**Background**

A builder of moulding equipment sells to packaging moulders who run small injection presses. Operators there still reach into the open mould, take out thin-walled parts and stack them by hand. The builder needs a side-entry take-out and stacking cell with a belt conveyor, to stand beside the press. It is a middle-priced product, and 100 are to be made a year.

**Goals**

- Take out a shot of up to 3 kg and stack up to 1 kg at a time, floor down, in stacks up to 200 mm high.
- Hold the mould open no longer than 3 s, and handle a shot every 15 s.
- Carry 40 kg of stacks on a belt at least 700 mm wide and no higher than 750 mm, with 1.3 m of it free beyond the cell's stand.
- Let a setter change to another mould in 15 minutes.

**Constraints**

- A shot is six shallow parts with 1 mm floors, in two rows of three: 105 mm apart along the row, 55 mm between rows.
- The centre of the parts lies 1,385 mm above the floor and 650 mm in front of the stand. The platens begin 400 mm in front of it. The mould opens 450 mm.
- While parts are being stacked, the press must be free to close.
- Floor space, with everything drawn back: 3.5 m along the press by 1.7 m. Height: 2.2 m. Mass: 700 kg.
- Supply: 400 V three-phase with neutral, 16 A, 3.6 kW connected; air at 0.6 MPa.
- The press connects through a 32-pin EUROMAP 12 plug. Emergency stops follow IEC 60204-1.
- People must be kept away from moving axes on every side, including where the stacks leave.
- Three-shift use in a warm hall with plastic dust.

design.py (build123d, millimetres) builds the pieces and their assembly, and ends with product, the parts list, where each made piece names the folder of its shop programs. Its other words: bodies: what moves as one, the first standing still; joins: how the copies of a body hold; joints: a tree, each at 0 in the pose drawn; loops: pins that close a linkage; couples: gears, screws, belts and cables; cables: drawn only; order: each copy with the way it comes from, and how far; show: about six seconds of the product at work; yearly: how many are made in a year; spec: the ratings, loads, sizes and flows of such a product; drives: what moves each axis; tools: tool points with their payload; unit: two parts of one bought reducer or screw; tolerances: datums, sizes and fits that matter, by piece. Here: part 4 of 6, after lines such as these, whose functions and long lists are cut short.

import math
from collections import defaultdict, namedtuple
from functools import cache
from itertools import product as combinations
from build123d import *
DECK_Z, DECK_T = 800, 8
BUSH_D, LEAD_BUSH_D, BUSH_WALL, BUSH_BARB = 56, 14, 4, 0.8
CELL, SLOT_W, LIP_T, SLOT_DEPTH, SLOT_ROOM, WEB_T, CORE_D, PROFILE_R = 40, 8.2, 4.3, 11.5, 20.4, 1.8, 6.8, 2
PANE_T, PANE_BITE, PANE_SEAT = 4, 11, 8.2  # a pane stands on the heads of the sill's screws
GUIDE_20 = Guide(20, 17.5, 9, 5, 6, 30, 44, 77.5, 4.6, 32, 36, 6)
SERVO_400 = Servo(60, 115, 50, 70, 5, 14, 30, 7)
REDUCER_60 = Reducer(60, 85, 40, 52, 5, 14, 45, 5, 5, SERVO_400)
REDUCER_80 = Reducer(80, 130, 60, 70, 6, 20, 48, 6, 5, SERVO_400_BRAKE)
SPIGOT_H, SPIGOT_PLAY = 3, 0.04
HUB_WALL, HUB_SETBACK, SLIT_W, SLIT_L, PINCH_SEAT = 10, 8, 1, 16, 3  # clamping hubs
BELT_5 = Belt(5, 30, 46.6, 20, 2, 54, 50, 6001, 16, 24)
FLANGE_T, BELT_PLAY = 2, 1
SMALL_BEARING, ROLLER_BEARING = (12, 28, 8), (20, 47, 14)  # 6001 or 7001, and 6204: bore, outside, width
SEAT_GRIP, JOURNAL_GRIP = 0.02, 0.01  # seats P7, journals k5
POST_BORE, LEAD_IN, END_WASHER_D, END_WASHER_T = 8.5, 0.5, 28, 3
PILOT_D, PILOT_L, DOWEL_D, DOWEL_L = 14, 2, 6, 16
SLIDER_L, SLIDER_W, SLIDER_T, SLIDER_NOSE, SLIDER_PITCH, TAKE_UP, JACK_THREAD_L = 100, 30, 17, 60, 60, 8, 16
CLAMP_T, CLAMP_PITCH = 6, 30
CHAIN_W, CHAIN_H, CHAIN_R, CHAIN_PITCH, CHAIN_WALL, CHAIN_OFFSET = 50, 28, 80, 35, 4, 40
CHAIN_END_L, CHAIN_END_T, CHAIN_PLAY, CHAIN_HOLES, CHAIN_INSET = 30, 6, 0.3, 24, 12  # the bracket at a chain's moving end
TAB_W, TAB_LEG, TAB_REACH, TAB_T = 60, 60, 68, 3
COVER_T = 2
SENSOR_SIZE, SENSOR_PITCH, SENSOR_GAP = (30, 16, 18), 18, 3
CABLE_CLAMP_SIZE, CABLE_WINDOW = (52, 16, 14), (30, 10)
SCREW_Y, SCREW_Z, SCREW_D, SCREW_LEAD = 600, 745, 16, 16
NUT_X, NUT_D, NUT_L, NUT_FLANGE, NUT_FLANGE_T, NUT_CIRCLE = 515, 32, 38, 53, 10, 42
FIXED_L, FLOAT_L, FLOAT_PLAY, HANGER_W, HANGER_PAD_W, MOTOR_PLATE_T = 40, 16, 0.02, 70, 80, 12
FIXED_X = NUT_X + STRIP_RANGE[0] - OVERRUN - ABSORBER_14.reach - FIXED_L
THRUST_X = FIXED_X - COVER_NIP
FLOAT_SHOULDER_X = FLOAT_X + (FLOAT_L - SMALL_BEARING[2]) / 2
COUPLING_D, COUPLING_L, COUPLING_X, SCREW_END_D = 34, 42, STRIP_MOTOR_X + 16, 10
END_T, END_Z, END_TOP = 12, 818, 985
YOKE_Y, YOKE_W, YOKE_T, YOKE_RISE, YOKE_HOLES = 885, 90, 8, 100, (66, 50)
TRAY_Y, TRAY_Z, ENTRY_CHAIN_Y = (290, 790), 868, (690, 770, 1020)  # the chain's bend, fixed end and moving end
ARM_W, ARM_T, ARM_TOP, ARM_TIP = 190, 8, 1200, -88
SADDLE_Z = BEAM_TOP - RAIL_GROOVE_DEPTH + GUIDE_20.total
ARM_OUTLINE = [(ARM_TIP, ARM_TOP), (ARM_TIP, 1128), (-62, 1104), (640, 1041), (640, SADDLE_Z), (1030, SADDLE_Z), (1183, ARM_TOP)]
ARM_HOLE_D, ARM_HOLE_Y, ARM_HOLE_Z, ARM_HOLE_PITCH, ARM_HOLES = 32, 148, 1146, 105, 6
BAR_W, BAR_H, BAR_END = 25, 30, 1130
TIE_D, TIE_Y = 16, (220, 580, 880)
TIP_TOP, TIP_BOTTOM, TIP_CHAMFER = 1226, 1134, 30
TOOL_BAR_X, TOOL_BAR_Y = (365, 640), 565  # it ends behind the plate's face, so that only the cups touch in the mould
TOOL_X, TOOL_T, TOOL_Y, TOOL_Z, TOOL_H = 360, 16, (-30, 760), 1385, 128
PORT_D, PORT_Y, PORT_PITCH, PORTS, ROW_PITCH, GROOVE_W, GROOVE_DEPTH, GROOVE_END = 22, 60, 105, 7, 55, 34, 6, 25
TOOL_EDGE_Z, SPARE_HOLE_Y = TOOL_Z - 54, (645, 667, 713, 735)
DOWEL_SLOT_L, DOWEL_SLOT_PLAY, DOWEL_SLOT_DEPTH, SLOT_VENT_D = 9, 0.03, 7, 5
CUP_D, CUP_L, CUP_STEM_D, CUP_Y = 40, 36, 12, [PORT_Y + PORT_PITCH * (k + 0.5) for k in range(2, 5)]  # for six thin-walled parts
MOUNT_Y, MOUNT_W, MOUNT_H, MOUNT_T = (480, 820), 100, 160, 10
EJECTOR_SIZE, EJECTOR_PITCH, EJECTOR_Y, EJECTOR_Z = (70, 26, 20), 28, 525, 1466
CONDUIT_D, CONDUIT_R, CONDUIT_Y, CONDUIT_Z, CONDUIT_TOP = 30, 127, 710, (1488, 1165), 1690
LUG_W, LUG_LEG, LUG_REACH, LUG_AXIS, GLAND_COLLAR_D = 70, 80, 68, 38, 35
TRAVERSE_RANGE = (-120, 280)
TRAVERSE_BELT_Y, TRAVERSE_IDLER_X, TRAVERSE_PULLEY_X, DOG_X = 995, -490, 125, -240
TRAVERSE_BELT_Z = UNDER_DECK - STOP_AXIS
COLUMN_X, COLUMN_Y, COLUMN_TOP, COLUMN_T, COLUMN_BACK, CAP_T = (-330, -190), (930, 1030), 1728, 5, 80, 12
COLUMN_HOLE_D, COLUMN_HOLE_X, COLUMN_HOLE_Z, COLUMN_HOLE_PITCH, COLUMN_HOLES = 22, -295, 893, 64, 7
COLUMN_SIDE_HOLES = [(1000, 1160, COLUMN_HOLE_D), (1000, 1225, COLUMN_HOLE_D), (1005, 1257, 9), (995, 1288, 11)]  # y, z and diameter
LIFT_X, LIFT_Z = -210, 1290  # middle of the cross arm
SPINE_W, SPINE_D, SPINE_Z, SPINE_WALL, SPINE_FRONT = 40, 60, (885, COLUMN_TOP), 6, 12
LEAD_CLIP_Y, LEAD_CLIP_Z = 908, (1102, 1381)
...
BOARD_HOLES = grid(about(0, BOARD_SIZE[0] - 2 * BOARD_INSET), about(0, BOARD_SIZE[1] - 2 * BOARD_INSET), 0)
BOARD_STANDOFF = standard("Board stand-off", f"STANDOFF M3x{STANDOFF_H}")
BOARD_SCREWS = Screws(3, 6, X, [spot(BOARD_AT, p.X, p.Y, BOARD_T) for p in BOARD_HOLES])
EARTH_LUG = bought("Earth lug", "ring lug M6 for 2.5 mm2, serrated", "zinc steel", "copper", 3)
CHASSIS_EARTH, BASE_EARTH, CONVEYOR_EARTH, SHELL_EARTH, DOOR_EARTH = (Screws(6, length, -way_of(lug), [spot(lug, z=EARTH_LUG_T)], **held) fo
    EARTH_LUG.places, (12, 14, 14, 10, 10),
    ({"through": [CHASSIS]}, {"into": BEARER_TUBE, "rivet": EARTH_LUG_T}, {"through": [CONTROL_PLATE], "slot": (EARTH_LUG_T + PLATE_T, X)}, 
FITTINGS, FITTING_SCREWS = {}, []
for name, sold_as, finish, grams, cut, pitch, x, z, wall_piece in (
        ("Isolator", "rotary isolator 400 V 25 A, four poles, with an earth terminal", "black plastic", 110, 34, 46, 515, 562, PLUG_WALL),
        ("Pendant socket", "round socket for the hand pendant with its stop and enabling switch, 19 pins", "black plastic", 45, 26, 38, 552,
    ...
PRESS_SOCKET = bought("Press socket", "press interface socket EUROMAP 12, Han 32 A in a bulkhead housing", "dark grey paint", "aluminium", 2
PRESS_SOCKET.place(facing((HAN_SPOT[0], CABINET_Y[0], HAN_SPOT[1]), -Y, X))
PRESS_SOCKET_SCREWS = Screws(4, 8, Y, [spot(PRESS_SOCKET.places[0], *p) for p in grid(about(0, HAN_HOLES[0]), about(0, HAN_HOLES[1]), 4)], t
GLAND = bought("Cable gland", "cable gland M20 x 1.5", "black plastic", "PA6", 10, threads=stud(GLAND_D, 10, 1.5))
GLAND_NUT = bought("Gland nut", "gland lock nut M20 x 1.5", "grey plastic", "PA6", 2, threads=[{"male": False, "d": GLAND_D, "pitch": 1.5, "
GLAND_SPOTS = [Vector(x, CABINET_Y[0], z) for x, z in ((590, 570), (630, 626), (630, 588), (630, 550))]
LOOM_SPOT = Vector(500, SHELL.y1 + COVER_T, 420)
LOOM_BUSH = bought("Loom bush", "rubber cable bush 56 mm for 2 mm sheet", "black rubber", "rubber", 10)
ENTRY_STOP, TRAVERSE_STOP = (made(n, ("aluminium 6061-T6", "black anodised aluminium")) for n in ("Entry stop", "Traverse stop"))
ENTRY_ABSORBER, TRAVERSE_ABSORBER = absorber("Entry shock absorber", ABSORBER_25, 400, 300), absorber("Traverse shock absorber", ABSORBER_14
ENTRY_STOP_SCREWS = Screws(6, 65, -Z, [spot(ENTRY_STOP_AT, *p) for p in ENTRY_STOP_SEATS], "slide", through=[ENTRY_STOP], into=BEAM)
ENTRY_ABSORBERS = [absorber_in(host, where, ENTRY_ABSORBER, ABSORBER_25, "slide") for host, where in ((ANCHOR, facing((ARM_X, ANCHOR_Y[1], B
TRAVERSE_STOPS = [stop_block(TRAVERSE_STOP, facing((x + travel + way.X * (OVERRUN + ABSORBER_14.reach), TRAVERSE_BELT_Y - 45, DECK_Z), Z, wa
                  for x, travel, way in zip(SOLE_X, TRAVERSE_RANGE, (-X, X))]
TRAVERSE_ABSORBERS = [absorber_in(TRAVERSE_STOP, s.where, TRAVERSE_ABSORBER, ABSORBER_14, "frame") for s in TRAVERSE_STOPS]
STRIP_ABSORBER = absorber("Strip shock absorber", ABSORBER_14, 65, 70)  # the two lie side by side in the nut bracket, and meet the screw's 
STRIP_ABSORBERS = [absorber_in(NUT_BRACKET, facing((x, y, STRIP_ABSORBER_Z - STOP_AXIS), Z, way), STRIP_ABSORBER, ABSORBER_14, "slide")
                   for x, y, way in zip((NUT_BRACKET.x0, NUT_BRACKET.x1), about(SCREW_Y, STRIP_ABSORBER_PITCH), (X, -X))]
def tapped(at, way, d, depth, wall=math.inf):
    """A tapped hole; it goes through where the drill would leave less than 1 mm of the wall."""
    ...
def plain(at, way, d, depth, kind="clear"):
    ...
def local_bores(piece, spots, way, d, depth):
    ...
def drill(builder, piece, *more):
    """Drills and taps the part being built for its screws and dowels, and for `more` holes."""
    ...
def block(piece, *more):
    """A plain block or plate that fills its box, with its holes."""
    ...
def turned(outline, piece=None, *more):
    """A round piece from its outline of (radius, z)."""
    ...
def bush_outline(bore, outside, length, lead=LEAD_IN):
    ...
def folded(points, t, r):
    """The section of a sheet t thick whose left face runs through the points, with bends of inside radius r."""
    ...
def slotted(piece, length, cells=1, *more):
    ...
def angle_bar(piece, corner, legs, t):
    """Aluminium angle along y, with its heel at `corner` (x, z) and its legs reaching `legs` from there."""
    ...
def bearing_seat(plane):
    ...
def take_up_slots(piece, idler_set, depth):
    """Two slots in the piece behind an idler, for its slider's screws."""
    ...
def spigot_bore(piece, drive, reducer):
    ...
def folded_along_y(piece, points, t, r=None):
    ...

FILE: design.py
def arm_side(piece, slots=()):
    with BuildPart() as part:
        with BuildSketch(piece.datum(Plane.YZ.offset(piece.x0))) as face:
            Polygon(*ARM_OUTLINE, align=None)
            fillet(face.vertices().sort_by_distance((*ARM_OUTLINE[3], 0))[0], 12)
            with Locations(*[(ARM_HOLE_Y + k * ARM_HOLE_PITCH, ARM_HOLE_Z) for k in range(ARM_HOLES)]):
                Circle(ARM_HOLE_D / 2, mode=Mode.SUBTRACT)
        extrude(amount=ARM_T)
        for idler_set in slots:
            add(take_up_slots(piece, idler_set, BAR_W + ARM_T), mode=Mode.SUBTRACT)
        drill(part, piece)
    return part.part


def make_near_arm_side():
    return arm_side(NEAR_SIDE)


def make_far_arm_side():
    return arm_side(FAR_SIDE, TELESCOPE_IDLERS)


def make_near_rail_bar():
    return block(NEAR_BAR)


def make_far_rail_bar():
    with BuildPart() as part:
        Box(*FAR_BAR.size, align=CORNER)
        for idler_set in TELESCOPE_IDLERS:
            add(take_up_slots(FAR_BAR, idler_set, BAR_W), mode=Mode.SUBTRACT)
        drill(part, FAR_BAR)
    return part.part


def make_arm_tie():
    return turned(bush_outline(0, TIE_D, FAR_BAR.x0 - NEAR_BAR.x1), ARM_TIE)


def make_tip_plate():
    with BuildPart() as part:
        with BuildSketch(Plane.XZ) as face:
            Rectangle(ARM_W, TIP.size[2], align=CORNER[:2])
            chamfer(face.vertices().group_by(Axis.Y)[0], TIP_CHAMFER)
            fillet(face.vertices().group_by(Axis.Y)[-1], 8)
        extrude(amount=-END_T)
        drill(part, TIP, *[tapped((x, 0, z - TIP.z0), Y, 6, END_T, END_T) for x in about(ARM_W / 2, 72) for z in (1180, 1212)])  # for a mould sensor or tool
    return part.part


def make_belt_yoke():
    width, _, height = YOKE.size
    level = SADDLE_Z + 1 + YOKE_T - YOKE.z0
    return folded_along_y(YOKE, [(0, 0), (0, level), (width - YOKE_T, level), (width - YOKE_T, height)], YOKE_T, 1.5 * YOKE_T)


# ================================================================ Tool carriage
def make_tool_carriage():
    return block(CARRIAGE)


def make_carriage_dog():
    return block(TOOL_DOG)


def make_tool_bar():
    return slotted(TOOL_BAR, TOOL_BAR_X[1] - TOOL_BAR_X[0])


def make_mount_pillar():
    return turned(bush_outline(CLEARANCE[6], TIE_D, CELL), PILLAR)


def make_tool_mount():
    with BuildPart() as part:
        add(angle_bar(MOUNT, (0, 0), (MOUNT_W, MOUNT_H), MOUNT_T))
        windows = [plain((0, y - MOUNT.y0, z - MOUNT.z0), X, 18, MOUNT_T) for y in CUP_Y if y > MOUNT.y0 for z in ROWS]  # for the tube fittings
        drill(part, MOUNT, *windows)
    return part.part


def make_take_out_plate():
    face = TOOL.datum(Plane.YZ.offset(TOOL_X))
    with BuildPart() as part:
        Box(*TOOL.size, align=CORNER)
        with BuildSketch(face):
            with Locations(*[(sum(TOOL_Y) / 2, z) for z in ROWS]):
                RectangleRounded(TOOL.size[1] - 2 * GROOVE_END, GROOVE_W, 8)
        extrude(amount=GROOVE_DEPTH, mode=Mode.SUBTRACT)
        with BuildSketch(face.offset(TOOL_T)):  # for the second dowel, in line with the first
            with Locations((TOOL_FACE_Y[-1], TOOL_EDGE_Z)):
                SlotOverall(DOWEL_SLOT_L, DOWEL_D + DOWEL_SLOT_PLAY)
        extrude(amount=-DOWEL_SLOT_DEPTH, mode=Mode.SUBTRACT)
        vent = local_bores(TOOL, [(TOOL_X, TOOL_FACE_Y[-1], TOOL_EDGE_Z)], X, SLOT_VENT_D, TOOL_T - DOWEL_SLOT_DEPTH)
        ports = [plain((GROOVE_DEPTH, PORT_Y + k * PORT_PITCH - TOOL.y0, z - TOOL.z0), X, PORT_D, TOOL_T - GROOVE_DEPTH) for k in range(PORTS) for z in ROWS]
        mouths = [plain(port.at, X, PORT_D + 2 * LEAD_IN, PORT_D / 2 + LEAD_IN, "sink") for port in ports]
        drill(part, TOOL, *vent, *ports, *mouths, *[tapped((0, y - TOOL.y0, TOOL_EDGE_Z - TOOL.z0), X, 6, TOOL_T, TOOL_T) for y in SPARE_HOLE_Y])
    return part.part


def make_ejector_plate():
    return block(VALVE_PLATE)


def make_conduit_lug():
    with BuildPart() as part:
        extrude(Plane.XZ * folded([(0, -LUG_LEG), (0, 0), (LUG_REACH, 0)], TAB_T, TAB_T), LUG_W / 2, both=True)
        drill(part, LUG, plain((LUG_AXIS, 0, 0), -Z, GLAND_COLLAR_D + 0.4, TAB_T))
    return part.part


# ================================================================ Traverse, column and lift
def motor_plate(piece, drive, reducer):
    with BuildPart() as part:
        Box(*piece.size, align=CORNER)
        add(spigot_bore(piece, drive, reducer), mode=Mode.SUBTRACT)
        drill(part, piece)
    return part.part


def make_traverse_motor_plate():
    return motor_plate(TRAVERSE_PLATE, TRAVERSE_DRIVE, REDUCER_60)


def make_traverse_idler_plate():
    with BuildPart() as part:
        Box(*TRAVERSE_IDLER_PLATE.size, align=CORNER)
        add(take_up_slots(TRAVERSE_IDLER_PLATE, TRAVERSE_IDLER, MOTOR_PLATE_T), mode=Mode.SUBTRACT)
        drill(part, TRAVERSE_IDLER_PLATE)
    return part.part


def make_traverse_dog():
    return block(DOG)


def make_column_sole():
    return block(SOLE)


def make_column_cap():
    with BuildPart() as part:
        Box(*CAP_PLATE.size, align=CORNER)
        with BuildSketch(CAP_PLATE.datum(Plane.XY.offset(CAP_PLATE.z0))):
            with Locations((LIFT_BELT_X, LIFT_BELT_Y)):
                RectangleRounded(BELT_5.width + 12, BELT_5.flange + 10, 6)
        extrude(amount=CAP_T, mode=Mode.SUBTRACT)
        drill(part, CAP_PLATE)
    return part.part


def make_column():
    width, depth, height = COLUMN.size
    front = [plain((COLUMN_HOLE_X - COLUMN.x0, 0, COLUMN_HOLE_Z + k * COLUMN_HOLE_PITCH - COLUMN.z0), Y, COLUMN_HOLE_D, COLUMN_T) for k in range(COLUMN_HOLES)]
    side = [plain((0, y - COLUMN.y0, z - COLUMN.z0), X, d, COLUMN_T) for y, z, d in COLUMN_SIDE_HOLES]
    with BuildPart() as part:
        extrude(folded([(width, 0), (0, 0), (0, depth), (COLUMN_BACK, depth)], COLUMN_T, COLUMN_T), height, dir=Z)
        add(take_up_slots(COLUMN, LIFT_IDLER, COLUMN_T), mode=Mode.SUBTRACT)
        window = plain((LIFT_BELT_X - COLUMN.x0, depth, LIFT_Z - COLUMN.z0), -Y, 50, COLUMN_T)  # for the belt clamp's screws
        drill(part, COLUMN, *front, *side, window)
    return part.part


def make_lift_motor_plate():
    return motor_plate(LIFT_MOTOR_PLATE, LIFT_DRIVE, REDUCER_80)


def make_lift_spine():
    with BuildPart() as part:
        with BuildSketch():
            with Locations((SPINE_W / 2, SPINE_D / 2)):
                RectangleRounded(SPINE_W, SPINE_D, 1)
            with Locations((SPINE_W / 2, (SPINE_FRONT + SPINE_D - SPINE_WALL) / 2)):
                RectangleRounded(SPINE_W - 2 * SPINE_WALL, SPINE_D - SPINE_FRONT - SPINE_WALL, 2, mode=Mode.SUBTRACT)
            with Locations((0, SPINE_D - 13), (SPINE_W, SPINE_D - 13)):  # a groove along each side
                Rectangle(5, 4, mode=Mode.SUBTRACT)
        extrude(amount=SPINE.size[2])
        drill(part, SPINE)
    return part.part


def three_flanges(base, size, depth, gap=0.5):
    """A cover folded up from `base` (its outside, z inward): flanges on both sides across x, and one at its +y end."""
    (width, height), bend = size, 2 * COVER_T
    with BuildPart() as part:
        extrude(base * Plane.XZ * folded([(width, depth), (width, 0), (0, 0), (0, depth)], COVER_T, COVER_T), height - bend - gap, dir=base.y_dir)
        extrude(base * Plane.YZ.offset(bend + gap) * folded([(height, depth), (height, 0), (height / 2, 0)], COVER_T, COVER_T), width - 2 * (bend + gap), dir=base.x_dir)
    return part.part


def make_lift_hood():
    depth, width, height = TOP_HOOD.size
    with BuildPart() as part:
        add(three_flanges(Plane.YZ, (width, height), depth))
        drill(part, TOP_HOOD)
    return part.part


def make_traverse_guard():
    g = TRAVERSE_GUARD
    length, width, height = g.size
    with BuildPart() as part:
        add(three_flanges(Plane((0, width, 0), x_dir=-Y), (width, length), height))
        with Locations((0, 0, TRAVERSE_BELT_Z + 12 - g.z0)):  # room for the belt clamp
            Box(DOG.x1 + TRAVERSE_RANGE[1] + 25 - g.x0, COVER_T, height, align=CORNER, mode=Mode.SUBTRACT)
        with Locations((TRAVERSE_IDLER_X - g.x0, 0, TRAVERSE_BELT_Z - 12 - g.z0)):  # for the idler's bolt
            Box(24 + TAKE_UP, 2 * COVER_T, height, align=STANDING, mode=Mode.SUBTRACT)
        with Locations((TRAVERSE_PULLEY_X - g.x0, width, TRAVERSE_BELT_Z - g.z0)):  # and for the reducer
            Box(REDUCER_60.body + 4, 2 * COVER_T, REDUCER_60.body + 4, mode=Mode.SUBTRACT)
        drill(part, g)
    return part.part

def make_loop_bracket():
    width, depth, height = LOOP_BRACKET.size
    with BuildPart() as part:
        extrude(Plane.YZ * folded([(depth - COVER_T, 0), (depth - COVER_T, LOOP_STEP), (0, LOOP_STEP), (0, height)], COVER_T, COVER_T), width, dir=X)
        drill(part, LOOP_BRACKET)
    return part.part


def notch_outline(r):
    """A cable notch that is round at the origin and open toward +y."""
    with BuildSketch() as notch:
        Circle(r)
        Rectangle(2 * r, NOTCH_REACH, align=(Align.CENTER, Align.MIN))
    return notch.sketch


def make_valve_box_cover():
    length, depth, height = BOX_COVER.size
    with BuildPart() as part:
        add(three_flanges(Plane((length, 0, height), x_dir=-Z, z_dir=Y), (height, length), depth))
        for where in EDGE_TRIM.places:  # open to the rear, so that the cover comes off past the cables
            extrude(BOX_COVER.datum(Plane(where)) * notch_outline(NOTCH_R), COVER_T, mode=Mode.SUBTRACT)
        drill(part, BOX_COVER)
    return part.part


def make_valve_box_chassis():
    length, depth, height = BOX_CHASSIS.size
    with BuildPart() as part:
        extrude(folded([(0, 0), (0, depth), (length, depth), (length, 0)], COVER_T, COVER_T), height, dir=Z)
        drill(part, BOX_CHASSIS)
    return part.part


def make_lift_plate():
    return block(LIFT_PLATE)


def make_cross_arm_flange():
    return block(ARM_FLANGE)


def make_lift_flag():
    width, length, height = LIFT_FLAG.size
    with BuildPart() as part:
        extrude(folded([(width - COVER_T, 0), (width - COVER_T, length - COVER_T), (0, length - COVER_T)], COVER_T, COVER_T), height, dir=Z)
        with Locations((width, 0, height / 2)):
            Box(COVER_T, *LIFT_FLAG_EAR, align=(Align.MAX, Align.MIN, Align.CENTER))
        drill(part, LIFT_FLAG)
    return part.part


def make_cross_arm():
    holes = [plain((-CELL / 2, v, CROSS_HOLE_Y - CROSS_TIP), X, CROSS_HOLE_D, CELL) for v in about(0, CELL)]
    return slotted(CROSS_ARM, ARM_FLANGE.y0 - CROSS_TIP, 2, *holes)


def make_cross_arm_cap():
    return block(CROSS_CAP)


def make_lift_link():
    with BuildPart() as part:
        with BuildSketch(LINK.datum(Plane.YZ.offset(LINK.x0))) as face:
            with Locations((LINK.y0, LIFT_Z)):
                Rectangle(LINK.size[1], LINK_H, align=(Align.MIN, Align.CENTER))
                Rectangle(LINK_ROOT_L, LINK_ROOT_H, align=(Align.MIN, Align.CENTER))
            fillet(face.vertices().group_by(Axis.X)[1].sort_by(Axis.Y)[1:3], LINK_ROOT_R)
        extrude(amount=LINK_T)
        drill(part, LINK)
    return part.part


def make_lift_dog():
    return block(LIFT_DOG)


# ================================================================ Hanger and head
def make_hanger_plate():
    return block(HANGER)


def make_hanger_cheek():
    knee, top = CHEEK_KNEE - PIVOT_Z, HANGER.z0 - PIVOT_Z
    lean = math.atan2(CHEEK_W / 2, knee) + math.acos(CHEEK_NOSE / math.hypot(knee, CHEEK_W / 2))
    touch = (CHEEK_NOSE * math.cos(lean), CHEEK_NOSE * math.sin(lean))
    half = [touch, (knee, CHEEK_W / 2), (top, CHEEK_W / 2)]
    with BuildPart() as part:
        with BuildSketch():
            Polygon(*half, *[(u, -v) for u, v in half[::-1]], align=None)
            Circle(CHEEK_NOSE)
            Circle(SMALL_BEARING[1] / 2 - 2, mode=Mode.SUBTRACT)
        extrude(amount=CHEEK_T)
        add(bearing_seat(Plane((0, 0, 0), z_dir=-Z)), mode=Mode.SUBTRACT)
        drill(part, CHEEK, *[plain((HOSE_HOLE_Z - PIVOT_Z, v, 0), Z, HOSE_HOLE_D, CHEEK_T) for v in about(0, 2 * (LIFT_X - HOSE_HOLE_X))])
    return part.part


def make_hanger_cover():
    return block(APRON)


def make_head_lever():
    eye = spot(Rot(0, 0, HEAD_ANGLE), CRANK_R)
    with BuildPart() as part:
        with BuildSketch() as face:
            Circle(HUB_R)
            Rectangle(STEM_L, STEM_W, align=(Align.MIN, Align.CENTER))
            for root in (Vector(), X * 1.5 * CRANK_R):  # the crank and its strut
                SlotCenterPoint((root + eye) / 2, eye, 2 * EYE_R)
            fillet(face.vertices().sort_by_distance((1.5 * CRANK_R, STEM_W / 2, 0))[0], 6)
            fillet(face.vertices().sort_by_distance((-2, HUB_R, 0))[0], 6)
        extrude(amount=LEVER_T)
        drill(part, LEVER, plain((0, 0, LEVER_T), -Z, SMALL_BEARING[0], LEVER_T, "ream"), plain(eye + Z * LEVER_T, -Z, PIN_BUSH_D, LEVER_T, "ream"),
              tapped((-HUB_R, 0, LEVER_T / 2), X, 5, HUB_R, HUB_R - SMALL_BEARING[0] / 2))
    return part.part


def make_pivot_shaft():
    with BuildPart() as part:
        add(turned(bush_outline(0, SMALL_BEARING[0] + JOURNAL_GRIP, PIVOT_L)))
        with Locations((-PIVOT_FLAT, 0, PIVOT_L / 2)):  # flat for the set screw
            Box(2, SMALL_BEARING[0], 8, align=(Align.MAX, Align.CENTER, Align.CENTER), mode=Mode.SUBTRACT)
        drill(part, PIVOT_SHAFT)
    return part.part


def make_pivot_spacer():
    return turned(bush_outline(SMALL_BEARING[0] + 0.2, BELT_5.ring_seat, (CHEEK_GAP - LEVER_T) / 2, 0.3), SPACER)


def make_cup_plate():
    with BuildPart() as part:
        with BuildSketch():
            RectangleRounded(CUP_PLATE_L, CUP_PLATE_W, 8)
        extrude(amount=CUP_PLATE_T)
        drill(part, CUP_PLATE)
    return part.part


def make_trunnion_pin():
    return turned(bush_outline(0, PIN_D - 0.05, CHEEK_GAP), TRUNNION_PIN)


def make_fork_pin():
    r, groove, end = (PIN_D - 0.05) / 2, FORK_W + 0.2, FORK_W + 4
    return turned([(0, -3), (7, -3), (7, 0), (r, 0), (r, groove - 0.05), (4, groove - 0.05), (4, groove + 1.05), (r, groove + 1.05), (r, end - LEAD_IN), (r - LEAD_IN, end), (0, end)], FORK_PIN)


# ================================================================ Conveyor
def make_conveyor_side_rail():
    return slotted(SIDE_RAIL, FRAME_X[1] - FRAME_X[0], 2)


def make_bed_member():
    return slotted(BED_MEMBER, FRAME_GAP)


def make_slider_bed():
    return block(BED)


def make_belt_guide():
    with BuildPart() as part:
        with BuildSketch():
            Rectangle(CELL, GUIDE_T, align=CORNER[:2])
            Rectangle(GUIDE_T, GUIDE_H, align=CORNER[:2])
        extrude(amount=GUIDE_X[1] - GUIDE_X[0])
        drill(part, BELT_GUIDE)
    return part.part


def roller_end_plate(piece, hole):
    with BuildPart() as part:
        with BuildSketch() as face:
            Rectangle(NOSE_L, 2 * NOSE_R, align=(Align.MIN, Align.CENTER))
            fillet(face.vertices().group_by(Axis.X)[-1], 5)
            Circle(NOSE_R)
            Circle(hole / 2, mode=Mode.SUBTRACT)
            with Locations(*[(sum(NOSE_SCREWS) / 2, v) for v in about(0, CELL)]):
                SlotCenterToCenter(NOSE_SCREWS[1] - NOSE_SCREWS[0] + 2 * NOSE_TAKE_UP, CLEARANCE[8], mode=Mode.SUBTRACT)
        extrude(amount=NOSE_T)
        drill(part, piece)
    return part.part


def make_roller_end_plate():
    return roller_end_plate(NOSE, NOSE_HOLE)


def make_motor_end_plate():
    return roller_end_plate(DRIVE_NOSE, DRIVE_NOSE_HOLE)


def make_roller_tube():
    r = ROLLER_D / 2
    half = [(ROLLER_BORE / 2, HUB_L), (HUB_D / 2, HUB_L), (HUB_D / 2, LEAD_IN), (HUB_D / 2 + LEAD_IN, 0), (r - CROWN, 0), (r, CROWN_L)]
    return turned(half + [(u, ROLLER_L - z) for u, z in half[::-1]], ROLLER)


def stub_outline(end):
    hub, r, seat = (HUB_D + HUB_GRIP) / 2, (ROLLER_BEARING[0] + JOURNAL_GRIP) / 2, STUB_REACH - HOUSING_L
    return [(0, -HUB_L), (hub - LEAD_IN, -HUB_L), (hub, LEAD_IN - HUB_L), (hub, -HUB_INSET), (STUB_SHOULDER / 2, -HUB_INSET), (STUB_SHOULDER / 2, seat), (r, seat), (r, end - 1), (r - 1, end), (0, end)]


def make_roller_stub():
    return turned(stub_outline(STUB_REACH + NOSE_T - 2), STUB)


def make_drive_stub():
    with BuildPart() as part:
        add(turned(stub_outline(STUB_REACH + NOSE_T + GEARBOX + STUB_PROUD)))
        with BuildSketch(Plane.YZ.offset(ROLLER_BEARING[0] / 2 - 3.5)):  # keyway to DIN 6885
            with Locations((0, STUB_REACH + NOSE_T + GEARBOX / 2)):
                SlotOverall(KEY_L, KEY_W, rotation=90)
        extrude(amount=KEY_W, mode=Mode.SUBTRACT)
        drill(part, DRIVE_STUB)
    return part.part


def make_roller_bearing_housing():
    seat, lip, r = (ROLLER_BEARING[1] - SEAT_GRIP) / 2, ROLLER_BEARING[1] / 2 - 3, HOUSING_D / 2
    return turned([(seat + LEAD_IN, 0), (r - LEAD_IN, 0), (r, LEAD_IN), (r, HOUSING_L - LEAD_IN), (r - LEAD_IN, HOUSING_L), (lip, HOUSING_L), (lip, ROLLER_BEARING[2]), (seat, ROLLER_BEARING[2]), (seat, LEAD_IN)], HOUSING)


def make_tension_block():
    with BuildPart() as part:
        Box(20, CELL + 24, 16, align=(Align.MIN, Align.CENTER, Align.MIN))
        drill(part, TENSION_BLOCK)
    return part.part


def make_control_box_plate():
    return block(CONTROL_PLATE)


def make_upper_leg():
    return slotted(UPPER_LEG, LEG_Z[1] - LEG_Z[0])


def make_leg_sleeve():
    with BuildPart() as part:
        with BuildSketch():
            RectangleRounded(SLEEVE, SLEEVE, 4)
            RectangleRounded(SLEEVE_BORE, SLEEVE_BORE, 1, mode=Mode.SUBTRACT)
            with PolarLocations(SLEEVE / 2, 4):
                with GridLocations(1, 44, 1, 2):
                    Rectangle(6, 4, mode=Mode.SUBTRACT)
        extrude(amount=SLEEVE_Z[1] - SLEEVE_Z[0])
        drill(part, SLEEVE_LEG)
    return part.part


def make_castor_plug():
    with BuildPart() as part:
        with BuildSketch():
            RectangleRounded(CELL + 0.4, CELL + 0.4, PROFILE_R)
        extrude(amount=PLUG_H)
        drill(part, PLUG, tapped((0, 0, 0), Z, 12, CASTOR_STEM + 3, PLUG_H))
    return part.part


def make_leg_bracket():
    t, r, pivot = SADDLE_PLATE_T, SADDLE_PLATE_W / 2, LEG_PIVOT_Z - FRAME_BOTTOM
    with BuildPart() as part:
        extrude(Plane.XZ * folded([(-CELL, 0), (t, 0), (t, r - SADDLE_PLATE_H)], t, t), r, both=True)
        with BuildSketch(Plane.YZ):
            with Locations((0, r - SADDLE_PLATE_H)):
                Circle(r)
                Rectangle(2 * r, r, align=(Align.CENTER, Align.MIN), mode=Mode.SUBTRACT)
        extrude(amount=t)
        with BuildSketch(Plane.YZ):
            with Locations((0, pivot)):
                Circle(CLEARANCE[8] / 2)
            with BuildLine(mode=Mode.PRIVATE):
                swing = CenterArc((0, pivot), LEG_PIVOT_Z - LEG_LOCK_Z, 245, 50)
            SlotArc(swing, CLEARANCE[8])
        extrude(amount=t, mode=Mode.SUBTRACT)
        drill(part, LEG_BRACKET)
    return part.part


def trestle_member(piece, length, cells):
    return slotted(piece, length, cells, plain((0, -cells * CELL / 2, length / 2), Y, CLEARANCE[HEIGHT_ROD_D], cells * CELL))


def make_upper_cross_member():
    return trestle_member(UPPER_MEMBER, FRAME_GAP, 1)


def make_lower_cross_member():
    return trestle_member(LOWER_MEMBER, FRAME_GAP + CELL - SLEEVE, 2)


def make_long_brace():
    return slotted(BRACE, LEG_X[1] - LEG_X[0] - SLEEVE)


# ================================================================ Cabinet
def make_cabinet_shell():
    depth, length, height = SHELL.size
    with BuildPart() as part:
        extrude(Plane.XZ * folded([(0, height - SHELL_LIP), (0, height), (depth, height), (depth, 0), (0, 0), (0, SHELL_LIP)], SHELL_T, SHELL_T), length, dir=Y)
        drill(part, SHELL, *local_bores(SHELL, [(SHELL.x1, p.Y, p.Z) for p in CHASSIS_SPOTS], -X, 7.1, SHELL_T))
    return part.part

def end_wall(piece, spots, d):
    cuts = [b for name, (cut, _, host) in FITTINGS.items() if host is piece for p in PIECES[name].places for b in local_bores(piece, [(p.position.X, piece.y0, p.position.Z)], Y, cut + 1, COVER_T)]
    with BuildPart() as part:
        Box(*piece.size, align=CORNER)
        if piece is PLUG_WALL:
            with BuildSketch(piece.datum(Plane(PRESS_SOCKET.places[0]))):
                RectangleRounded(*HAN_CUT, 2)
            extrude(amount=-COVER_T, mode=Mode.SUBTRACT)
        drill(part, piece, *cuts, *local_bores(piece, [(p.X, piece.y0, p.Z) for p in spots], Y, d, COVER_T))
    return part.part


def make_cabinet_plug_wall():
    return end_wall(PLUG_WALL, GLAND_SPOTS, GLAND_D + 0.5)


def make_cabinet_fan_wall():
    return end_wall(FAN_WALL, [LOOM_SPOT], BUSH_D)


def make_cabinet_cover():
    with BuildPart() as part:
        Box(*DOOR.size, align=CORNER)
        with BuildSketch(Plane.YZ):
            with Locations((DOOR.size[1] / 2, 80)):  # air outlet
                with GridLocations(90, 14, 3, 8):
                    SlotOverall(70, 6)
        extrude(amount=COVER_T, mode=Mode.SUBTRACT)
        drill(part, DOOR)
    return part.part


def make_cabinet_chassis():
    return block(CHASSIS, *local_bores(CHASSIS, [(CHASSIS_X, *list(spot(BOARD_AT, *p))[1:]) for p in BOARD_HOLES], X, 4.2, CHASSIS_T))


def make_output_board():
    with BuildPart() as part:
        with BuildSketch():
            Rectangle(*BOARD_SIZE)
            with Locations(*BOARD_HOLES):
                Circle(BOARD_HOLE_D / 2, mode=Mode.SUBTRACT)
        extrude(amount=BOARD_T)
    return part.part


# ================================================================ Bought: fasteners and bearings
def make_screw(head, d, length):
    across, high, key = HEADS[head][d]
    r, tip = d / 2, min(0.12 * d, 0.6)
    outline = {CAP: [(r, 0), (across / 2, 0), (across / 2, 0.9 * high), (0.45 * across, high), (0, high)],
               BUTTON: [(r, 0), (across / 2, 0), (across / 2, 0.15 * high), (0.45 * across, 0.4 * high), (0.35 * across, 0.72 * high), (0.2 * across + 0.4, high), (0, high)],
               FLAT: [(r, r - across / 2), (across / 2, 0), (0, 0)]}.get(head, [(r, 0), (0, 0)])
    with BuildPart() as part:
        add(turned([(0, -length), (r - tip, -length), (r, tip - length), *outline]))
        with BuildSketch(Plane.XY.offset(high if head in (CAP, BUTTON) else 0)):
            RegularPolygon((key or across) / 2, 6, major_radius=False)
        extrude(amount=high) if head == HEX else extrude(amount=-0.55 * (high or d), mode=Mode.SUBTRACT)
    return part.part


def hex_nut(d, flats, high):
    with BuildPart() as part:
        with BuildSketch():
            RegularPolygon(flats / 2, 6, major_radius=False)
            Circle(d / 2, mode=Mode.SUBTRACT)
        extrude(amount=high)
    return part.part


def make_height_screw():
    with BuildPart() as part:
        Cylinder(HEIGHT_ROD_D / 2, ROD_Z[1] - ROD_Z[0], align=HANGING)
    return part.part


def ring_of(bore, outside, length):
    return turned([(bore / 2, 0), (outside / 2, 0), (outside / 2, length), (bore / 2, length)])


def make_slot_nut(d):
    room, low = SLOT_ROOM / 2 - 0.7, SLOT_DEPTH - LIP_T - 0.8
    half = [(SLOT_W / 2 - 0.2, 3), (SLOT_W / 2 - 0.2, 0), (room, 0), (room, -3.7), (room - low + 3.7, -low)]
    with BuildPart() as part:
        with BuildSketch(Plane.YZ):
            Polygon(*half, *[(-u, v) for u, v in half[::-1]], align=None)
        extrude(amount=10, both=True)
        drill(part, PIECES[f"Slot nut M{d}"], tapped((0, 0, 3), -Z, d, low + 3, low + 3))
    return part.part


def make_bearing_ring(size, side):
    bore, outside, width = size
    race = bore + 0.32 * (outside - bore)
    if side == "outer":
        return turned(bush_outline(race + 0.6, outside, width, 0.3))
    r = bore / 2
    return turned([(r, 0.3), (r + 0.3, 0), (race / 2, 0), (race / 2, width), (r + 0.3, width), (r, width - 0.3)])


def make_clinch_nut():
    return turned([(2, -0.9), (2.7, -0.9), (2.7, 0), (3.95, 0), (3.95, 2), (2, 2)])


def make_rivet_nut(d):
    """Set, it bulges behind the wall; the bulge is left out."""
    with BuildPart() as part:
        Cylinder(RIVET_NUT_HOLES[d] / 2, RIVET_NUT_L, align=STANDING)
        drill(part, PIECES[f"Rivet nut M{d}"], tapped((0, 0, 0), Z, d, RIVET_NUT_L, RIVET_NUT_L))
    return part.part


def make_crank_bush():
    return turned(bush_outline(PIN_D, PIN_BUSH_D + 0.04, LEVER_T, 0.3))


def make_e_clip():
    with BuildPart() as part:
        with BuildSketch():
            Circle(8)
            Circle(4, mode=Mode.SUBTRACT)
            Rectangle(8, 6.6, align=(Align.MAX, Align.CENTER), mode=Mode.SUBTRACT)
        extrude(amount=1)
    return part.part


def studded(d, length, outline, bore=0):
    """A round bought part on a stud that points to -z."""
    return turned([(bore / 2, -length), (d / 2, -length), (d / 2, 0), *outline, (bore / 2, outline[-1][1])])


# ================================================================ Bought: guides, motors, reducers, belts
def rail_section(guide, play=0):
    w, h = guide.width / 2 + play, guide.height + play
    half = [(w, 0), (w, 0.3 * guide.height), (w - 2.5, 0.45 * guide.height), (w - 2.5, 0.6 * guide.height), (w, 0.75 * guide.height), (w, h - 1), (w - 1, h)]
    with BuildSketch(Plane.YZ) as section:
        Polygon(*half, *[(-u, v) for u, v in half[::-1]], align=None)
    return section.sketch


def make_rail(piece, guide, length):
    with BuildPart() as part:
        extrude(rail_section(guide), length, dir=X)
        drill(part, piece, *[plain(p, -Z, guide.hole, guide.seat) for p in rail_holes(guide, length)])
    return part.part


def make_runner_block(piece, guide):
    with BuildPart() as part:
        with Locations((0, 0, guide.gap)):
            Box(guide.block_l - 24, guide.block_w, guide.total - guide.gap, align=STANDING)
            Box(guide.block_l, guide.block_w - 1, guide.total - guide.gap - 1, align=STANDING)  # end caps with their seals
        if guide is GUIDE_20:
            with Locations(Plane((-guide.block_l / 2, 0, guide.total - 6), z_dir=-X)):  # grease nipple
                Cylinder(3.5, 5, align=STANDING)
                Cylinder(2.5, 11, align=STANDING)
        extrude(rail_section(guide, 0.03), guide.block_l, both=True, mode=Mode.SUBTRACT)
        drill(part, piece, *[tapped(p, -Z, guide.screw, guide.tap + 1) for p in grid(about(0, guide.along), about(0, guide.across), guide.total)])
    return part.part


def rotor_outline(servo, play=0):
    r, drum, back = servo.shaft / 2 + play, 0.22 * servo.flange + play, -0.62 * servo.length
    return [(0, back - 14 - play), (r, back - 14 - play), (r, back - play), (drum, back - play), (drum, play - 22), (r, play - 22), (r, servo.shaft_l), (0, servo.shaft_l)]


def socket_spots(servo):
    """A motor's keyed sockets: power, then encoder."""
    return (0, -servo.flange / 2, 16 - 0.78 * servo.length), (0, 2 - servo.flange / 2, 11 - servo.length)


def spigot(d):
    return turned([(0, 0), (d / 2, 0), (d / 2, SPIGOT_H - LEAD_IN), (d / 2 - LEAD_IN, SPIGOT_H), (0, SPIGOT_H)])


def make_servo_motor(piece, servo):
    side, frame = servo.flange, 0.78 * servo.length
    with BuildPart() as part:
        with BuildSketch() as flange:
            Rectangle(side, side)
            chamfer(flange.vertices(), 2)
        extrude(amount=-servo.flange_t)
        with BuildSketch() as stator:
            Rectangle(side, side)
            chamfer(stator.vertices(), side - (servo.circle - 2.1 * servo.screw) / math.sqrt(2))
        extrude(amount=-frame)
        with Locations((0, 0, -frame)):  # encoder cap
            Cylinder(0.46 * side, servo.length - frame, align=HANGING)
        add(spigot(servo.spigot))
        with Locations(*socket_spots(servo)):
            Box(20, 24, 16)
        add(turned(rotor_outline(servo, 0.3)), mode=Mode.SUBTRACT)
        drill(part, piece)
    return part.part


def make_rotor(servo):
    return turned(rotor_outline(servo))


def hub_outline(reducer, play=0):
    """The input hub clamps the motor's shaft and carries the sun pinion."""
    servo, back = reducer.servo, -reducer.length
    bore, hub, end = (servo.shaft / 2 if not play else 0), servo.shaft / 2 + HUB_WALL + play, back + servo.shaft_l + 4
    return [(bore, back + HUB_SETBACK - play), (hub, back + HUB_SETBACK - play), (hub, end + play), (5 + play, end + play), (5 + play, end + 14), (0, end + 14), *([] if play else [(0, end - 3), (bore, end - 3)])]


def carrier_outline(reducer, play=0):
    r, disc, back = reducer.shaft / 2 + play, 0.3 * reducer.body + play, reducer.servo.shaft_l + 18.5 - reducer.length
    return [(0, back - 2 * play), (disc, back - 2 * play), (disc, back + 10 + play), (r, back + 10 + play), (r, reducer.shaft_l), (0, reducer.shaft_l)]


def pinched(piece, outline, screws):
    """A hub with a slit for each of its screws, and their clearance holes and counterbores."""
    seats = [spot(piece.places[0].inverse(), *seat) for seat in screws.seats]
    with BuildPart() as part:
        add(turned(outline))
        with Locations(*[(0, 0, seat.Z) for seat in seats]):
            Box(COUPLING_D, SLIT_W, SLIT_L + 2, align=(Align.MIN, Align.CENTER, Align.CENTER), mode=Mode.SUBTRACT)
        drill(part, piece, *[b for seat in seats for b in (plain(seat, Y, CLEARANCE[4], PINCH_SEAT), plain(seat, -Y, 7.5, HUB_WALL + 5, "sunk"))])
    return part.part


def make_reducer(drive, reducer):
    servo = reducer.servo
    with BuildPart() as part:
        Cylinder(reducer.body / 2 - 1, reducer.length, align=HANGING)
        for z, side, high in ((0, reducer.body, 22), (26 - reducer.length, servo.flange, 26)):
            with BuildSketch(Plane.XY.offset(z)):
                RectangleRounded(side, side, 3)
            extrude(amount=-high)
        add(spigot(reducer.spigot))
        with Locations((0, 0, -reducer.length)):
            Cylinder(servo.spigot / 2 + SPIGOT_PLAY / 2, SPIGOT_H + 1, align=STANDING, mode=Mode.SUBTRACT)
            Cylinder(servo.shaft / 2 + 2, 9, align=STANDING, mode=Mode.SUBTRACT)
        add([turned(hub_outline(reducer, 0.3)), turned(carrier_outline(reducer, 0.3))], mode=Mode.SUBTRACT)
        drill(part, drive.case, plain(spot(drive.where.inverse(), *drive.pinch.seats[0]), -Y, 9, servo.flange))  # the key reaches the hub's screw through here
    return part.part


def make_reducer_input(drive, reducer):
    return pinched(drive.hub, hub_outline(reducer), drive.pinch)


def make_reducer_output(reducer):
    with BuildPart() as part:
        add(turned(carrier_outline(reducer)))
        with Locations((0, 0, reducer.shaft_l - 2)):  # parallel key
            Box(reducer.shaft / 2 + reducer.key / 2 - 1, reducer.key, 24, align=(Align.MIN, Align.CENTER, Align.MAX))
    return part.part


def make_pulley(piece, belt, reducer):
    half = belt.width / 2 + BELT_PLAY
    with BuildPart() as part:
        with BuildSketch():
            Circle(belt.outside / 2)
            with PolarLocations(belt.outside / 2 - 0.1 * belt.pitch, belt.teeth, start_angle=180 / belt.teeth):
                Circle(0.31 * belt.pitch, mode=Mode.SUBTRACT)
        extrude(amount=half, both=True)
        with Locations(*[(0, 0, z) for z in about(0, 2 * half + FLANGE_T)]):
            Cylinder(belt.flange / 2, FLANGE_T)
        with BuildSketch():
            Circle(reducer.shaft / 2)
            Rectangle(reducer.shaft / 2 + reducer.key / 2 - 0.8, reducer.key, align=(Align.MIN, Align.CENTER))
        extrude(amount=half + FLANGE_T, both=True, mode=Mode.SUBTRACT)
        drill(part, piece)
    return part.part


def endless(centres, wheel, thick, width):
    """A belt round two equal wheels, the first at the origin and the second along x."""
    with BuildPart() as part:
        with BuildSketch():
            with Locations((centres / 2, 0)):
                SlotCenterToCenter(centres, wheel + 2 * thick)
                SlotCenterToCenter(centres, wheel, mode=Mode.SUBTRACT)
        extrude(amount=width / 2, both=True)
    return part.part


def make_timing_belt(belt, centres):
    return endless(centres, belt.outside, belt.back, belt.width)


def make_belt_clamp(piece, belt):
    with BuildPart() as part:
        Box(belt.clamp, belt.width + 20, CLAMP_T, align=STANDING)
        with Locations(Rot(90, 0, 0)):
            with GridLocations(belt.pitch, 1, belt.clamp // belt.pitch - 1, 1):
                Cylinder(0.3 * belt.pitch, belt.width + 1, mode=Mode.SUBTRACT)
        drill(part, piece)
    return part.part


def make_ball_screw():
    journal, shoulder = SMALL_BEARING[0] + JOURNAL_GRIP, THRUST_X + 2 * SMALL_BEARING[2]
    steps = [(SCREW_END_D, COUPLING_X + 24, FIXED_X - 16), (12, FIXED_X - 16, THRUST_X), (journal, THRUST_X, shoulder), (SCREW_D, shoulder, FLOAT_SHOULDER_X), (journal, FLOAT_SHOULDER_X, FLOAT_SHOULDER_X + 12)]
    outline = [(d / 2, x - COUPLING_X) for d, *ends in steps for x in ends]
    return turned([(0, outline[0][1]), *outline, (0, outline[-1][1])])


def make_ball_nut():
    bore = SCREW_D / 2 + 0.05
    return turned([(bore, -NUT_FLANGE_T), (NUT_FLANGE / 2, -NUT_FLANGE_T), (NUT_FLANGE / 2, 0), (NUT_D / 2, 0), (NUT_D / 2, NUT_L - LEAD_IN), (NUT_D / 2 - LEAD_IN, NUT_L), (bore, NUT_L)], BALL_NUT)


def make_coupling():
    r, middle = COUPLING_D / 2, COUPLING_L / 2
    return pinched(COUPLING, [(SERVO_400.shaft / 2, 0), (r, 0), (r, middle - 4), (r - 4, middle - 4), (r - 4, middle + 4), (r, middle + 4), (r, COUPLING_L),
                              (SCREW_END_D / 2, COUPLING_L), (SCREW_END_D / 2, middle), (SERVO_400.shaft / 2, middle)], COUPLING_SCREWS)


def make_chain(piece, runs, fixed):
    """A cable chain that bends round the origin; its two runs go along x at y = -R and +R. The fixed end has its screws open to one side."""
    outer, inner = CHAIN_R + CHAIN_H / 2, CHAIN_R - CHAIN_H / 2
    links = [Pos(x, side * CHAIN_R) for side, run in zip((-1, 1), runs) for x in range(CHAIN_PITCH // 2, int(run) - 30, CHAIN_PITCH)]
    links += [Rot(0, 0, (k + 0.5) * 180 / 7) * Pos(0, CHAIN_R) for k in range(7)]
    with BuildPart() as part:
        for wall, width, mode in ((0, CHAIN_W, Mode.ADD), (CHAIN_WALL, CHAIN_W - 2 * CHAIN_WALL, Mode.SUBTRACT)):
            with BuildSketch():
                Circle(outer - wall)
                Circle(inner + wall, mode=Mode.SUBTRACT)
                Rectangle(outer, 2 * outer, align=(Align.MIN, Align.CENTER), mode=Mode.SUBTRACT)
                for side, run in zip((-1, 1), runs):
                    with Locations((0, side * CHAIN_R)):
                        Rectangle(run, CHAIN_H - 2 * wall, align=(Align.MIN, Align.CENTER))
            extrude(amount=width / 2, both=True, mode=mode)
        with Locations(*links):
            Box(14, CHAIN_H + 4, CHAIN_W - 2 * CHAIN_WALL, mode=Mode.SUBTRACT)  # gaps between the cross bars
            with Locations((0, 0, CHAIN_W / 2), (0, 0, -CHAIN_W / 2)):
                Cylinder(5, 3, mode=Mode.SUBTRACT)  # link pins
        with Locations((runs[fixed] - 12, (2 * fixed - 1) * CHAIN_R + CHAIN_H / 2)):
            Box(24, CHAIN_H, CHAIN_W - 2 * CHAIN_WALL, mode=Mode.SUBTRACT)
        drill(part, piece)
    return part.part


def make_chain_end(piece):
    """The bracket's cheeks straddle the last link; its back lies in z = 0."""
    inside = CHAIN_W + 2 * CHAIN_PLAY
    with BuildPart() as part:
        Box(inside + 2 * TAB_T, CHAIN_END_L, CHAIN_END_T + CHAIN_H - CHAIN_WALL, align=HANGING)
        with Locations((0, 0, -CHAIN_END_T)):
            Box(inside, CHAIN_END_L, CHAIN_H, align=HANGING, mode=Mode.SUBTRACT)
        drill(part, piece)
    return part.part


def make_entry_chain():
    bend, fixed, moving = ENTRY_CHAIN_Y
    return make_chain(ENTRY_CHAIN, (fixed - bend, moving - bend), 0)


def make_lift_chain():
    bend, fixed, moving = LIFT_CHAIN_Z
    return make_chain(LIFT_CHAIN, (bend - moving, bend - fixed), 1)


# ================================================================ Bought: air, sensors, castors, switchgear
def eared(piece, size, pitch, ear=4, along=X, ports=0):
    """A box on a base with two screw ears; `ports` sockets stand in a row on its face."""
    with BuildPart() as part:
        with BuildSketch():
            RectangleRounded(*size[:2], 3)
        extrude(amount=size[2])
        Box(*((pitch + 12, min(size[1], 24)) if along == X else (min(size[0], 24), pitch + 10)), ear, align=STANDING)
        if ports:
            with Locations((0, 0, size[2])):
                with GridLocations(size[0] / ports, 1, ports, 1):
                    Cylinder(min(0.3 * size[0] / ports, 0.35 * size[1]), 8, align=STANDING)
        drill(part, piece)
    return part.part


def make_proximity_switch():
    with BuildPart() as part:
        Box(*SENSOR_SIZE, align=STANDING)
        drill(part, SENSOR)
    return part.part


def make_buffer(d, length, thread):
    return studded(thread, 10, [(d / 2, 0), (d / 2, length - 4), (d / 2 - 3, length)])


def make_shock_absorber(size):
    cap_z = size.nut + size.stroke
    with BuildPart() as part:
        add(studded(size.thread, size.body - size.nut, [(size.rod / 2, 0), (size.rod / 2, cap_z), (size.cap / 2, cap_z), (size.cap / 2, size.reach)]))
        with BuildSketch():
            RegularPolygon(size.flats / 2, 6, major_radius=False)
        extrude(amount=size.nut)
    return part.part


def make_lead_clip():
    """Its finger holds the leads in the corner between the spine and the column."""
    reach = COLUMN_Y[0] - LEAD_CLIP_Y - 6.5
    with BuildPart() as part:
        with BuildSketch(Plane.XZ):
            Polygon((-5, 0), (reach, 0), (reach, 15), (reach - COVER_T, 15), (reach - COVER_T, COVER_T), (-5, COVER_T), align=None)
        extrude(amount=5, both=True)
        drill(part, LEAD_CLIP)
    return part.part


def make_earth_lug():
    bore, outside, _ = WASHERS[6]
    with BuildPart() as part:
        with BuildSketch():
            Circle(outside / 2)
            Rectangle(EARTH_LUG_L, EARTH_LUG_D - 2, align=(Align.MIN, Align.CENTER))
            Circle(bore / 2, mode=Mode.SUBTRACT)
        extrude(amount=EARTH_LUG_T)
        with BuildSketch(Plane.YZ.offset(EARTH_LUG_L)):  # crimp barrel
            with Locations((0, (EARTH_LUG_D + EARTH_LUG_T) / 2)):
                Circle(EARTH_LUG_D / 2)
        extrude(amount=-8)
    return part.part


def make_cable_gland():
    return studded(GLAND_D, 10, [(13, 0), (13, 5), (11, 5), (12, 20), (9, 26)], 12)


def make_vacuum_switch():
    return eared(SWITCH, (40, 32, 40), 52)


def make_vacuum_monitor():
    return eared(MONITOR, (40, 32, 40), 52)


def make_valve_manifold():
    return eared(MANIFOLD, (106, 60, 55), 120, ports=4)


def make_sensor_junction():
    return eared(JUNCTION, (106, 30, 22), 120, ports=6)


def make_belt_speed_control():
    return eared(CONTROL, CONTROL_SIZE, CONTROL_SIZE[0] + 14, ports=1)


def make_suction_cup(length):
    r, stem = CUP_D / 2, CUP_STEM_D / 2
    with BuildPart() as part:
        add(studded(5, 4, [(stem, 0), (stem, length - 25), (r - 2, length - 17), (r - 9, length - 10), (r, length)], 2.5))
        with Locations((0, 0, length)):
            Cone(1.25, r - 1, 10, align=HANGING, mode=Mode.SUBTRACT)
    return part.part


def make_tube_fitting():
    with BuildPart() as part:
        add(studded(5, 4, [(4, 0), (4, 16)]))
        with Locations((0, 0, 17)):
            Cylinder(5, 14, rotation=(0, 90, 0))
            Cylinder(3, 14, rotation=(0, 90, 0), mode=Mode.SUBTRACT)
        with Locations((0, 0, -4)):
            Cylinder(1.25, 20, align=STANDING, mode=Mode.SUBTRACT)
    return part.part


def make_vacuum_ejectors():
    with BuildPart() as part:
        with Locations(*grid(0, EJECTOR_LEVELS, 0)):
            Box(*EJECTOR_SIZE, align=STANDING)
        chamfer(part.edges().filter_by(Axis.X).group_by(Axis.Z)[-1], 3)
        Box(40, EJECTOR_LEVELS[-1], 14, align=(Align.CENTER, Align.MIN, Align.MIN))  # gallery for the air and the leads
        drill(part, EJECTOR)
    return part.part


def make_inline_ejector():
    with BuildPart() as part:
        add(studded(5, 4, [(6, 0), (6, 6), (11, 8), (11, 46), (9, 52), (9, 74), (11, 82), (11, 96), (7, 96), (7, 100)], 2.5))
        with Locations(Plane((-6, 0, 38), z_dir=-X)):  # supply port
            Cylinder(7, 10, align=STANDING)
    return part.part


def make_tilt_cylinder():
    with BuildPart() as part:
        with BuildSketch(Plane.XY.offset(CYLINDER_EYE)):
            RectangleRounded(CYLINDER_BODY, CYLINDER_BODY, 6)
            with Locations(*grid(about(0, 22), CYLINDER_BODY / 2)):  # grooves of the reed switches
                Rectangle(4, 7, mode=Mode.SUBTRACT)
        extrude(amount=CYLINDER_L)
        with BuildSketch(Plane.YZ):
            Circle(EYE_R)
            Rectangle(2 * EYE_R, CYLINDER_EYE, align=(Align.CENTER, Align.MIN))
            Circle(PIN_D / 2, mode=Mode.SUBTRACT)
        extrude(amount=CHEEK_GAP / 2 - 0.3, both=True)
        with Locations((0, 0, CYLINDER_EYE + CYLINDER_L / 2)):
            Cylinder(CYLINDER_BORE / 2, PISTON_L + STROKE, mode=Mode.SUBTRACT)
            Cylinder(ROD_D / 2 + 0.05, CYLINDER_L, align=STANDING, mode=Mode.SUBTRACT)
    return part.part


def make_tilt_rod():
    piston, throat = CYLINDER_EYE + CYLINDER_L / 2, 34
    with BuildPart() as part:
        with Locations((0, 0, piston)):
            Cylinder(CYLINDER_BORE / 2 - 0.05, PISTON_L)
            Cylinder(ROD_D / 2, CYLINDER_REACH - piston - throat, align=STANDING)
        with BuildSketch(Plane.YZ):
            with Locations((0, CYLINDER_REACH)):
                Circle(EYE_R)
                Rectangle(2 * EYE_R, throat + 8, align=(Align.CENTER, Align.MAX))
                Circle(PIN_D / 2, mode=Mode.SUBTRACT)
        extrude(amount=FORK_W / 2, both=True)
        with Locations((0, 0, CYLINDER_REACH)):
            Box(LEVER_T + 0.4, 3 * EYE_R, 2 * throat, mode=Mode.SUBTRACT)
    return part.part


def make_conduit_gland():
    with BuildPart() as part:
        Box(42, 62, 4, align=STANDING)
        Cylinder(CONDUIT_D / 2 + 4, 26, align=STANDING)
        Cylinder(GLAND_COLLAR_D / 2, TAB_T + 2, align=HANGING)  # lines the lug's hole
        Cylinder(CONDUIT_D / 2 + 0.5, 2 * 26, mode=Mode.SUBTRACT)
        drill(part, CONDUIT_END)
    return part.part


def rubber_bush(d, t):
    """Its barb snaps behind a wall t thick."""
    r, bore = d / 2, d / 2 - BUSH_WALL
    return turned([(bore, -t - 4), (r - 1, -t - 4), (r + BUSH_BARB, -t), (r, -t), (r, 0), (r + BUSH_WALL, 0), (r + BUSH_WALL, 3), (bore, 3)])


def make_cable_bush():
    return rubber_bush(BUSH_D, DECK_T)


def make_lead_bush():
    return rubber_bush(LEAD_BUSH_D, DECK_T)


def make_loom_bush():
    return rubber_bush(BUSH_D, COVER_T)


def make_edge_trim():
    with BuildPart() as part:
        extrude(Pos(0, 0, -2) * (notch_outline(NOTCH_R + 4) - notch_outline(NOTCH_R - 2)), COVER_T + 4)
        extrude(notch_outline(NOTCH_R + 5) - notch_outline(NOTCH_R), COVER_T, mode=Mode.SUBTRACT)
        split(bisect_by=Plane.XZ.offset(COVER_T + 1 - NOTCH_REACH))
    return part.part


def make_cable_clamp():
    with BuildPart() as part:
        Box(*CABLE_CLAMP_SIZE, align=STANDING)
        Box(CABLE_WINDOW[0], CABLE_CLAMP_SIZE[1], CABLE_WINDOW[1], align=STANDING, mode=Mode.SUBTRACT)
        drill(part, CABLE_CLAMP)
    return part.part


def make_pane_clip():
    """One leg bears on the pane; the other snaps behind the slot's lip."""
    gap = SLOT_W - PANE_T
    with BuildPart() as part:
        with BuildSketch(Plane.XZ):
            Polygon((0, -7), (1.4, -7), (1.4, 5), (gap - 1.2, 5), (gap - 1.2, -7), (gap - 0.4, -7), (gap + 0.5, -LIP_T), (gap, -LIP_T), (gap, 5), (gap + 0.8, 5),
                    (gap + 0.8, 0), (9, 0), (9, 7), (0, 7), align=None)
        extrude(amount=7, both=True)
    return part.part


def make_air_unit():
    with BuildPart() as part:
        add(eared(AIR_UNIT, (60, 44, 54), 90))
        with Locations(Plane((0, 0, 28), z_dir=Y)):
            Cylinder(16, 60, align=STANDING)  # knob
            Cylinder(20, 110, align=HANGING)  # filter bowl
        with Locations((0, 0, 54)):
            Cylinder(20, 14, align=STANDING)  # gauge
    return part.part


def make_dump_valve():
    with BuildPart() as part:
        add(eared(DUMP_VALVE, (60, 44, 54), 90))
        with Locations(Plane((0, 0, 28), z_dir=Y)):
            Box(30, 30, 62, align=STANDING)  # coil
            Cylinder(11, 70, align=HANGING)  # silencer
        with Locations((0, 0, 54)):
            Cylinder(14, 16, align=STANDING)  # shut-off knob
    return part.part


def make_emergency_stop():
    with BuildPart() as part:
        add(eared(STOP_BUTTON, (70, 70, 55), 90))
        add(turned([(0, 55), (11, 55), (11, 72), (20, 72), (20, 80), (12, 86), (0, 86)]))
    return part.part


def make_corner_bracket():
    with BuildPart() as part:
        with BuildSketch(Plane.XZ):
            Polygon((0, 0), (CELL, 0), (CELL, GUSSET_T), (GUSSET_T, CELL), (0, CELL), align=None)
        extrude(amount=15, both=True)
        with Locations((GUSSET_T, 0, GUSSET_T)):
            Box(CELL, 24, CELL, align=(Align.MIN, Align.CENTER, Align.MIN), mode=Mode.SUBTRACT)
        drill(part, GUSSET)
    return part.part


def make_castor_fork():
    axle, half = CASTOR_D / 2 - SLEEVE_Z[0], CASTOR_W / 2 + 1
    with BuildPart() as part:
        Cylinder(6, CASTOR_STEM, align=STANDING)
        Cylinder(27, 16, align=HANGING)  # swivel race
        with BuildSketch(Plane.XZ) as cheek:
            Polygon((-24, -16), (CASTOR_TRAIL - 10, axle - 10), (CASTOR_TRAIL + 12, axle - 10), (CASTOR_TRAIL + 16, -16), align=None)
            fillet(cheek.vertices().group_by(Axis.Y)[0], 8)
        extrude(amount=half + 2.5, both=True)
        with Locations((0, 0, -19)):
            Box(200, 2 * half, 100, align=HANGING, mode=Mode.SUBTRACT)
        pedal = [(CASTOR_TRAIL + 10, -16), (CASTOR_TRAIL + 36, -16), (CASTOR_TRAIL + 58, -48)]
        extrude(Plane.XZ * folded(pedal, 3, 6), half, both=True)  # brake pedal
        with Locations((CASTOR_TRAIL, 0, axle)):
            Cylinder(4, 2 * half + 4, rotation=(90, 0, 0))
            with Locations((0, half + 4, 0), (0, -half - 4, 0)):
                Cylinder(7, 4, rotation=(90, 0, 0))
    return part.part


def make_castor_wheel():
    r, w = CASTOR_D / 2, CASTOR_W / 2
    half = [(4.1, w), (12, w), (14, w - 4), (r - 12, w - 4), (r - 10, w), (r - 3, w), (r, w - 5)]
    return turned(half + [(u, -z) for u, z in half[::-1]])


def make_conveyor_motor():
    with BuildPart() as part:
        with BuildSketch():
            RectangleRounded(GEARBOX, GEARBOX, 10)
        extrude(amount=GEARBOX)
        with Locations(Plane((GEARBOX / 2, 0, GEARBOX / 2 + 5), z_dir=X)):
            Cylinder(38, GEAR_MOTOR_L, align=STANDING)
        with Locations((GEARBOX + 20, 0, GEARBOX)):  # terminal box
            Box(60, 50, 30)
        add(turned(gear_sleeve(0.3, 0)), mode=Mode.SUBTRACT)
        drill(part, GEAR_MOTOR)
    return part.part


def gear_sleeve(play, bore):
    """The hollow shaft with its worm wheel."""
    half = [(bore / 2, 0), (15 + play, 0), (15 + play, 35 - play), (26 + play, 35 - play)]
    return half + [(u, GEARBOX - z) for u, z in half[::-1]]


def make_conveyor_motor_output():
    with BuildPart() as part:
        add(turned(gear_sleeve(0, ROLLER_BEARING[0])))
        Box(ROLLER_BEARING[0] / 2 + 2.8, KEY_W, GEARBOX, align=(Align.MIN, Align.CENTER, Align.MIN), mode=Mode.SUBTRACT)
    return part.part


def make_key():
    with BuildPart() as part:
        with BuildSketch():
            SlotOverall(KEY_L, KEY_W)
        extrude(amount=KEY_W)
    return part.part


def make_cover_handle():
    with BuildPart() as part:
        with BuildSketch(Plane.XZ) as face:
            Rectangle(76, 26, align=(Align.CENTER, Align.MIN))
            fillet(face.vertices().group_by(Axis.Y)[-1], 8)
            Rectangle(52, 18, align=(Align.CENTER, Align.MIN), mode=Mode.SUBTRACT)
        extrude(amount=6, both=True)
        drill(part, HANDLE)
    return part.part


def plug_spots(size):
    wide, high, deep = size
    return [((k + 1) * wide / (PLUGS + 1) - wide / 2, -high / 2, 0.6 * deep) if wide > deep else (0, -high / 2, (0.88 - 0.14 * k) * deep) for k in range(PLUGS)]


def make_unit(name):
    """A drive or other unit on the chassis, with cooling slots in its side and rows of plugs on its face and underside."""
    wide, high, deep = UNITS[name]
    with BuildPart() as part:
        add(eared(PIECES[name], (wide, high, deep), high + 14, 3, Y))
        with Locations((wide / 2, 0, 0)):
            with Locations(*[(0, 0, z) for z in range(10, deep // 2, 8)]):
                Box(0.5 * wide, high, 4, mode=Mode.SUBTRACT)
        with Locations((0, 0, deep)):
            with GridLocations(1, high / 4, 1, 4):
                Box(0.4 * wide, high / 6, 10, align=STANDING)
        with Locations(*plug_spots(UNITS[name])):
            Box(16, 5, 0.12 * deep)
    return part.part
